**Background**

Makers of small industrial computers build them as stacks of PC/104-Plus boards. The PCI bus has to run up through the stack without a separate backplane. They need a 120-position stacking connector, one to a board and the same on every board, so that a board can sit at any level.

**Goals**

- Each position carries 1 A at 12 V, with at most 30 milliohm per level. Neighbours withstand 500 V AC.
- Mating takes at most 2 N a position and separating at least 0.3 N, over 50 matings with the power off.
- Two of our connectors wipe over at least 2 mm when mated.
- Pins arriving 0.5 mm off centre still find their way in.
- It is fitted last, to boards with parts on both faces, without disturbing them. Board shops have selective soldering machines and bench presses of up to 5 kN.
- A damaged connector can be replaced without scrapping the board.
- Manufacturing cost is at most 4 euros at 100,000 a year.

**Constraints**

- PC/104-Plus fixes the interfaces: 4 x 30 positions at 2.00 mm; pins 0.50 mm square; plated holes 0.89 ±0.08 mm in 1.6 mm boards; 15.24 mm between facing board surfaces; socket face 9.35 mm above its board. Pins in use end 12.0 to 12.7 mm below the top face of their own board. Sockets must accept 6.35 mm of pin.
- Board area is at most 67 x 10 mm, and mass at most 15 g.
- It works from -55 to +105 °C in still air, under industrial vibration. Spacers hold the boards together. Plastics meet UL 94 V-0.
- We are a mid-sized connector maker with turning, wire forming, plating lines, moulding, high-speed presses and automatic assembly. Regular suppliers offer die casting, machining, laser welding, thermosets, cable work and toolmaking.

---

**What 120 positions do to every number**

Small forces add up. A 5 kN press leaves about 42 N a position for fitting. The mating limit of 2 N becomes 240 N for a board. Cost multiplies too: 100,000 connectors need 12 million of anything that occurs once a position, so one cent there costs 1.20 euros a connector. The metal part has to come off a strip with no separate handling.

Heights below count from the top face of the host board.

**One conductor from socket to tail**

A socket above the board and a separate pin header below would need 240 metal parts, two mouldings and an extra joint in every circuit. I use one contact a position instead: a socket on top, a fixing zone in the hole and a pin below. Identical connectors then plug into each other.

The pin ends 12.5 mm below the seat. The next board's top face is 15.24 + 1.6 = 16.84 mm lower, so the tip stands at 4.34 mm in the socket below, 5.0 mm under its top face.

**Why it is pressed in, not soldered**

About 10.9 mm of tail stands out below the board. Solder that reaches the joint from below would also cover the tails, which are the next level's contact faces. Pressing in avoids that and heats nothing.

A solid pin cannot span the hole tolerance. To touch a 0.97 mm hole it must cut 0.08 mm into each side of a 0.81 mm one. The fixing zone is therefore an eye: two legs 0.27 mm wide round a 0.46 mm slot. It is 1.0 mm wide and 1.03 mm over its rounded corners, so the largest hole squeezes it by 0.06 mm and the smallest by 0.22 mm, which half closes the slot. The solid nose measures 0.68 mm and passes every hole. The widest part lies 0.85 mm below the seat, near the middle of the board.

I rate fitting at 35 N a contact, 4.2 kN in all.

**A flat fork, cut from strip as thick as the pin**

A socket folded from thin strip is the usual choice, but the pin and the eye would then need folding to thickness as well. With 0.5 mm strip, the thickness gives the square tail directly and the fork needs no folding. Phosphor bronze in spring temper serves as both spring and conductor.

The deepest pin reaches 9.35 - 6.35 = 3.0 mm, so the fork's root is at 2.9 mm. The bumps sit near the top of the fork, at 7.85 mm, to gain wipe. That makes the arms 4.95 mm long.

The free gap is 0.26 mm, so a 0.50 mm pin moves each arm 0.12 mm. A uniform arm 0.43 mm wide would press with 3 x 110,000 x 0.0033 x 0.12 / 4.95³ = 1.1 N. The taper brings this to an estimated 0.9 N. Bending stress near the root is 6 x 0.9 x 4.7 / (0.5 x 0.435²) = 270 MPa, perhaps 330 MPa with the rounded edges. A pin off centre can push one arm 0.05 mm further, to the groove's wall, at about 470 MPa; spring temper yields at about 550 MPa.

The outside tapers from 1.42 to 0.98 mm so that the spread tips still fit their groove. The arms lean in when free and stand about parallel when spread, so the pin touches only the bumps.

**Taking the press force into plastic**

The press plate bears on the housing, and the housing has to push 120 contacts down without touching the forks. Each contact has a block 1.70 mm wide with two shoulders. These alone would find only about 0.10 mm² of ledge. A lug raised 0.3 mm from one face adds 0.20 mm², so the ledges see 35 / 0.30 = 117 MPa, once.

Only 0.30 mm of plastic separates the blocks along a row. Barbs of 0.1 mm on the block's ends would leave 0.10 mm between them. They go on the lug's flanks, where 0.9 mm lies between recesses. The housing seat is also 0.04 mm narrower than the strip and grips the ends of the block's faces, which keeps the tail upright.

**The housing**

Moulding the plastic round the contacts would fix them for good and fill the space the forks need. A separate housing can be prised off for repair, after which the contacts are drawn up singly.

Each pocket opens downward. A lip at the top covers the fork's tips, and a 1.5 mm funnel narrows to a 0.65 mm square entry. The body is 60.6 mm long and 8.4 mm wide over its foot. The 67 x 10 mm area leaves about 3 mm beyond each end wall, too little for an M2 screw head, so the eyes do all the holding. Two rails 0.5 mm high stop the press stroke and leave the upper ends of the eyes free to close.

The material is PA6-GF30 V0. Since the connector is never soldered, it needs no costly high-temperature polymer. The mass limit allows solid walls without coring: the contacts weigh about 7.4 g and the housing about 4.6 g.

**Tools for 100,000 housings and 12 million contacts**

The housing comes from a straight-pull mould parted at its underside, with funnels in one half and pocket cores in the other. Pockets have 0.5 degree of draft, except for the short parallel seats. A gate at one end makes the fibres run lengthwise.

Contacts lie across the strip and hang between two ties at the block, leaving fork and tail free. The die blanks them. A closed tool then rounds the edges, strikes the point and raises the lug from a pit of equal volume. Nickel and gold follow, because the coined and cut edges are the contact faces. Tin would be cheaper but wears sooner over 50 matings.

No part is bought finished. We buy strip, moulding compound and plating materials, and the tools from toolmakers.

**Putting it together**

1. Clamp the housing with its underside toward the inserter.
2. Grip 15 contacts of the reel, whose pitch is twice the connector's, and cut their ties.
3. Push them fork first into every second pocket of a row, up to the ledges.
4. Fill the pockets between, then the other rows: eight strokes in all.
5. Check tail positions, shorts and proof voltage, then pack in trays that protect the tails.

**Check against the brief**

- **Interfaces:** met. Grid, 0.50 mm tails, 9.35 mm height and 12.5 mm tail length agree. A 6.35 mm pin stops 0.1 mm above the fork's root.
- **Wipe:** met. The tip passes the bumps by 3.5 mm; less the 0.9 mm point, that leaves 2.6 mm, against 2 mm. A 12.0 mm tail with the same point gives 2.1 mm.
- **Off-centre pins:** met. The funnel catches our 0.2 mm tip up to 0.65 mm off centre; 0.5 mm is asked.
- **Area and mass:** met, at 60.6 x 8.4 mm and about 12 g, within 67 x 10 mm and 15 g.
- **V-0:** to be tested. Compounds are rated by thickness, and the walls between blocks are only 0.30 mm, at the seat mouths 0.24 mm. A compound listed that thin must be found, or the walls thickened.
- **Temperature and vibration:** to be tested. At the limit of 30 milliohm, 1 A in every position would add 120 x 0.03 = 3.6 W of heat in still air. The temperature rise, and the spring force that phosphor bronze loses with it, must be worked out before release.
- **Current and resistance:** to be tested. The tail carries 1 / 0.23 = 4.3 A/mm², and the legs beside the slot's lower end about 5 A/mm².
- **500 V AC:** to be tested. Walls between blocks are 0.30 mm, thinning to 0.24 mm at the seat mouths. There the heels are cut back and stand 0.58 mm apart.
- **Mating forces and 50 matings:** to be tested. Two arms at 0.9 N give 0.3 N of withdrawal from a friction of 0.17. A thin pin in a wide fork, at about 0.68 N an arm, needs 0.22.
- **Fitting with 5 kN, and hold in the holes:** to be tested; rated at 4.2 kN. Nothing is heated, but an anvil must back the board round the tails, so parts have to stay clear of it there; the board makers have yet to be asked.
- **Replacement:** to be tested. Contacts must be drawn upward, since the long tails buckle if pushed from below.
- **Cost:** not costed. One-piece contacts, coining on the strip, PA6 and stitched assembly serve it. Strip, gold, tools and machine time must still be priced against 4 euros.

Some weak spots stay open. The ledges are heavily loaded for PA6, which also softens and swells with moisture: 117 MPa is about what moist PA6-GF30 bears, so the lug must offer more area. The eyes hold least in the largest holes, and must be widened if 2 N of mating shifts them there. The fork's 0.26 mm gap is only about half the strip's thickness, which asks for a delicate punch. The connector has no key, so the spacer holes must set the board's direction; if the buyer can't confirm that they do, a key must be added. Boards must be pulled straight, because tilting bends the end tails; a puller for this has still to be designed.

design.py (build123d, millimetres) builds the pieces and their assembly, and ends with product, the parts list, where each made piece names the folder of its shop programs. Its other words: bodies: what moves as one, the first standing still; joins: how the copies of a body hold; order: each copy with the way it comes from, and how far; stands: false if it is held, hung or bolted down; mounted: what a wall, door or bench holds; part_of: the larger machine; carries: the load of its use; yearly: how many are made in a year; spec: the ratings, loads, sizes and flows of such a product; tools: tool points with their payload.

FILE: design.py
"""Press-fit stackthrough socket, 4 x 30 contacts, for PC/104-Plus board stacks."""

from math import radians, tan

from build123d import *


# PC/104-Plus PCI connector. Heights count from the seat, the top face of the host board.
PITCH, ROWS, POSITIONS = 2.0, 4, 30
PIN = 0.5  # side of the square tail, and thickness of the strip
HEIGHT, TAIL = 9.35, 12.5  # with boards of 1.6 spaced by 15.24, the tail enters the next socket by 5.0

# Housing; lengths and widths are taken at its underside
LENGTH, WIDTH, DRAFT, EDGE_R = 60.6, 8.1, 0.5, 0.1
BAND_WIDTH, BAND_TOP, BAND_CHAMFER = 8.4, 3.5, 0.15
RAIL_WIDTH, RAIL_HEIGHT, RAIL_DRAFT = 0.5, 0.5, 5
FUNNEL, ENTRY = 1.5, 0.65  # PC/104-Plus socket, for a pin of 0.5 square
THROAT = HEIGHT - (FUNNEL - ENTRY) / 2
ROOF = HEIGHT - 0.8  # underside of the lip that shields the fork's tips
GROOVE_WIDTH, GROOVE_LENGTH = 0.56, 1.38  # at the roof; the spread arms have 0.06 of room
GRIP = 0.04  # the seat is so much narrower than the block, and holds the tail upright
LEAD_IN, LEAD_ACROSS, LEAD_ALONG = 0.3, 0.1, 0.03  # depth and flare of the seat's mouth

# Fork. A PC/104-Plus pin bends each arm by 0.12, with 0.9 N, and may enter by 6.35.
FORK_TOP, FORK_KNEE, FORK_ROOT = ROOF - 0.15, 3.6, 2.9
FORK_TIP_WIDTH, FORK_ROOT_WIDTH = 0.98, 1.42
TOUCH, GAP = HEIGHT - 1.5, 0.26  # where the bumps pinch the pin
BUMP_FLAT, BUMP_RAMP, BUMP_R = 0.2, 0.45, 0.5
SLOT, WAIST, MOUTH = 0.56, 0.4, 0.64  # the arms lean in, and stand parallel once spread
CROWN_R = 0.1  # the jaws' cut edges are coined smooth and round

# Block. Its two shoulders and a lug take the press-in force from ledges in the housing, on 0.3 mm2.
BLOCK_WIDTH, SHOULDER = 1.7, 2.3
LUG_WIDTH, LUG_LENGTH, LUG_RISE = 1.1, 0.6, 0.3
PIT_WIDTH, PIT_LENGTH, PIT_DEPTH, PIT_Z = 1.2, 1.15, 0.15, 1.8  # coined into the back, to raise the lug
BARB, BARB_RAMP = 0.1, 0.3  # on the lug's flanks, where they bite into the thick wall between the rows

# Press-in zone for the PC/104-Plus plated hole, 0.89 +-0.08 in a board of 1.6.
# Over its coined corners the eye measures 1.03, its solid nose 0.68; the smallest hole half closes the slot.
EYE_Z, EYE_LENGTH, EYE_FLAT, EYE_R = -0.85, 2.4, 0.5, 1.0
EYE_WIDTH, EYE_LEAD = 1.0, 0.3
EYE_LEG, EYE_END_R, NECK = 0.27, 0.1, 0.62
COIN_R = 0.15  # along the edges of eye and tail
TIP, POINT_D, POINT_LENGTH, POINT_R = 0.2, 0.6, 0.9, 2.2  # bullet point, which runs out at the tail's corners

# Half outlines of the contact, from the tail up: (distance from its axis, height, corner radius)
SHANK = [
    (PIN / 2, -TAIL, 0),
    (PIN / 2, EYE_Z - EYE_LENGTH / 2 - EYE_LEAD, EYE_R),
    (EYE_WIDTH / 2, EYE_Z - EYE_FLAT / 2, EYE_R),
    (EYE_WIDTH / 2, EYE_Z + EYE_FLAT / 2, EYE_R),
    (NECK / 2, RAIL_HEIGHT, 0),
]
EYE = [
    (EYE_END_R, EYE_Z - EYE_LENGTH / 2, EYE_END_R),
    (EYE_WIDTH / 2 - EYE_LEG, EYE_Z - EYE_FLAT / 2, EYE_R),
    (EYE_WIDTH / 2 - EYE_LEG, EYE_Z + EYE_FLAT / 2, EYE_R),
    (EYE_END_R, EYE_Z + EYE_LENGTH / 2, EYE_END_R),
]
# The heels are cut back into the housing, which lengthens the creepage path between neighbours
HEEL = [(FORK_ROOT_WIDTH / 2, RAIL_HEIGHT, 0), (BLOCK_WIDTH / 2, RAIL_HEIGHT + LEAD_IN, 0)]
ARM = [
    (BLOCK_WIDTH / 2, SHOULDER, 0),
    (FORK_ROOT_WIDTH / 2, SHOULDER, 0),
    (FORK_ROOT_WIDTH / 2, FORK_KNEE, 0),
    (FORK_TIP_WIDTH / 2, FORK_TOP, 0),
]
JAW = [
    (MOUTH / 2, FORK_TOP, 0),
    (GAP / 2, TOUCH + BUMP_FLAT / 2, BUMP_R),
    (GAP / 2, TOUCH - BUMP_FLAT / 2, BUMP_R),
    (WAIST / 2, TOUCH - BUMP_FLAT / 2 - BUMP_RAMP, BUMP_R),
    (SLOT / 2, FORK_ROOT, PIN / 2),
]
LUG = [
    (LUG_WIDTH / 2 + BARB, SHOULDER - LUG_LENGTH, 0),
    (LUG_WIDTH / 2, SHOULDER - LUG_LENGTH + BARB_RAMP, 0),
    (LUG_WIDTH / 2, SHOULDER, 0),
]


def both_sides(half, axis=0):
    """A closed outline from one half and its mirror image about the axis."""
    return half + [(2 * axis - u, z, r) for u, z, r in reversed(half)]


def plate(half, start=-PIN / 2, thickness=PIN):
    """A symmetric outline in the plane of the strip, extruded across it."""
    outline = both_sides(half)
    with BuildPart() as part:
        with BuildSketch(Plane.YZ.offset(start)):
            with BuildLine():
                FilletPolyline([(u, z) for u, z, _ in outline], radius=[r for _, _, r in outline], close=True)
            make_face()
        extrude(amount=thickness, dir=(1, 0, 0))
    return part.part


def pocket():
    """The room for one contact: a cross in plan under a lip with a funnel, and below it the block's seat."""
    underside = Plane.XY.offset(RAIL_HEIGHT)
    with BuildPart() as room:
        # Channel for the mating pin, and groove for the fork
        for width, length, top in ((ENTRY, ENTRY, THROAT), (GROOVE_WIDTH, GROOVE_LENGTH, ROOF)):
            flare = 2 * (top - RAIL_HEIGHT) * tan(radians(DRAFT))
            with BuildSketch(underside):
                Rectangle(width + flare, length + flare)
            extrude(amount=top - RAIL_HEIGHT, taper=DRAFT)
        # Seats of block and lug, each with a lead-in; their ends are the ledges
        for x, width, length in ((0, PIN - GRIP, BLOCK_WIDTH), (LUG_RISE, PIN, LUG_WIDTH)):
            mouth = underside.shift_origin((x, 0, RAIL_HEIGHT))
            with BuildSketch(mouth):
                Rectangle(width, length)
            extrude(amount=SHOULDER - RAIL_HEIGHT)
            with BuildSketch(mouth):
                Rectangle(width + 2 * LEAD_ACROSS, length + 2 * LEAD_ALONG)
            with BuildSketch(mouth.offset(LEAD_IN)):
                Rectangle(width, length)
            loft(ruled=True)
        # Funnel
        with BuildSketch(-Plane.XY.offset(HEIGHT)):
            Rectangle(FUNNEL, FUNNEL)
        extrude(amount=HEIGHT - THROAT, taper=45)
    return room.part


def make_housing():
    room = pocket()
    underside = Plane.XY.offset(RAIL_HEIGHT)
    with BuildPart() as housing:
        # Band along the foot, chamfered on its long sides
        with BuildSketch(underside):
            Rectangle(BAND_WIDTH, LENGTH)
        extrude(amount=BAND_TOP - RAIL_HEIGHT, taper=DRAFT)
        chamfer(housing.edges().filter_by(Axis.Y).group_by(Axis.Z)[-1], BAND_CHAMFER)
        # Body
        with BuildSketch(underside):
            Rectangle(WIDTH, LENGTH)
        extrude(amount=HEIGHT - RAIL_HEIGHT, taper=DRAFT)
        fillet(housing.edges().group_by(Axis.Z)[-1], EDGE_R)
        # Stand-off rails, which seat on the board
        with BuildSketch(-underside):
            with GridLocations(BAND_WIDTH - RAIL_WIDTH, 0, 2, 1):
                Rectangle(RAIL_WIDTH, LENGTH)
        extrude(amount=RAIL_HEIGHT, taper=RAIL_DRAFT)
        # Contact pockets
        with GridLocations(PITCH, PITCH, ROWS, POSITIONS):
            add(room, mode=Mode.SUBTRACT)
    return housing.part


def make_contact(pierced=True):
    shank, fork, eye, lug = plate(SHANK), plate(HEEL + ARM + JAW), plate(EYE), plate(LUG, PIN / 2, LUG_RISE)
    with BuildPart() as contact:
        # Tail and press-in zone, with coined edges
        add(shank)
        fillet(contact.edges().filter_by(Plane.YZ).filter_by(Axis.Y, reverse=True), COIN_R)
        # Point
        with BuildSketch(Plane.YZ):
            with BuildLine():
                nose = RadiusArc((TIP / 2, -TAIL), (POINT_D / 2, POINT_LENGTH - TAIL), -POINT_R)
                Polyline(nose @ 1, (PIN, POINT_LENGTH - TAIL), (PIN, -TAIL), nose @ 0)
            make_face()
        revolve(axis=Axis.Z, mode=Mode.SUBTRACT)
        # Block and fork, with crowned jaws
        add(fork)
        root = contact.edges().filter_by(Axis.Y).filter_by_position(Axis.Z, FORK_ROOT, FORK_ROOT + CROWN_R)
        fillet(root, CROWN_R)
        # Lug, and the pit behind it
        add(lug)
        with BuildSketch(Plane.YZ.offset(-PIN / 2)):
            with Locations((0, PIT_Z)):
                RectangleRounded(PIT_WIDTH, PIT_LENGTH, COIN_R)
        extrude(amount=PIT_DEPTH, mode=Mode.SUBTRACT)
        # Eye
        if pierced:
            add(eye, mode=Mode.SUBTRACT)
    return contact.part


if __name__ == "__main__":
    seat = Location((0, 0, TAIL))
    contact = make_contact()
    assembly = Compound(children=[
        seat * make_housing(),  # Housing-1
        *[seat * place * contact for place in GridLocations(PITCH, PITCH, ROWS, POSITIONS)],  # Contact
    ])

CONTACTS = [f"Contact-{n + 1}" for n in range(ROWS * POSITIONS)]
STROKES = [CONTACTS[row * POSITIONS + first:(row + 1) * POSITIONS:2] for row in range(ROWS) for first in (0, 1)]
AMPS, MATING_NEWTONS, PRESS_IN_NEWTONS = 1, 2, 35  # ratings of one contact

product = {
    "name": "120-position press-fit stackthrough connector",
    "yearly": 100000,
    "part_of": "PC/104-Plus board stack",
    "pieces": {
        "Housing": {"folder": "housing", "material": "PA6-GF30 V0", "finish": "black plastic"},
        "Contact": {"folder": "contact", "material": "phosphor bronze", "finish": "gold"},
    },
    # The fork arms flex inside the housing when another connector's pins enter; they are drawn free
    "bodies": {"connector": ["Housing-1"]},
    # Gripped on the block's faces and by barbs; the seats are drawn as moulded, without the dents
    "joins": [[name, "Housing-1", "press"] for name in CONTACTS],
    # The plated reel has twice the pitch: the stitcher grips 15 contacts, cuts their ties and pushes them up to the ledges
    "order": [{"put": ["Housing-1"]}, *[{"put": stroke, "from": [0, 0, -1], "travel": HEIGHT} for stroke in STROKES]],
    # The host board holds the contacts by their eyes, and takes the mating force from them
    "stands": False,
    "mounted": CONTACTS,
    "carries": [{"on": CONTACTS, "newtons": MATING_NEWTONS * len(CONTACTS)}],
    "spec": {
        "size": [LENGTH, BAND_WIDTH, HEIGHT + TAIL],
        "grams": 12,
        "volts": 12,
        "celsius": [-55, 105],
        "amps": {name: AMPS for name in CONTACTS},
        # Pressed into the board once, under a flat plate
        "loads": [{"on": "Housing-1", "newtons": PRESS_IN_NEWTONS * len(CONTACTS), "way": [0, 0, -1]}],
        "mates": [["Housing-1", "PC/104-Plus socket"], ["Contact-1", "PC/104-Plus pin"], ["Contact-1", "PC/104-Plus press-in hole"]],
        # The whole board is swapped, switched off and with its spacer screws undone. To repair a board,
        # the housing is prised off and the contacts are drawn upward singly, by their blocks
        "swap": {"pull": [0, 0, 1], "grip": "Housing-1", "tools": True},
    },
}
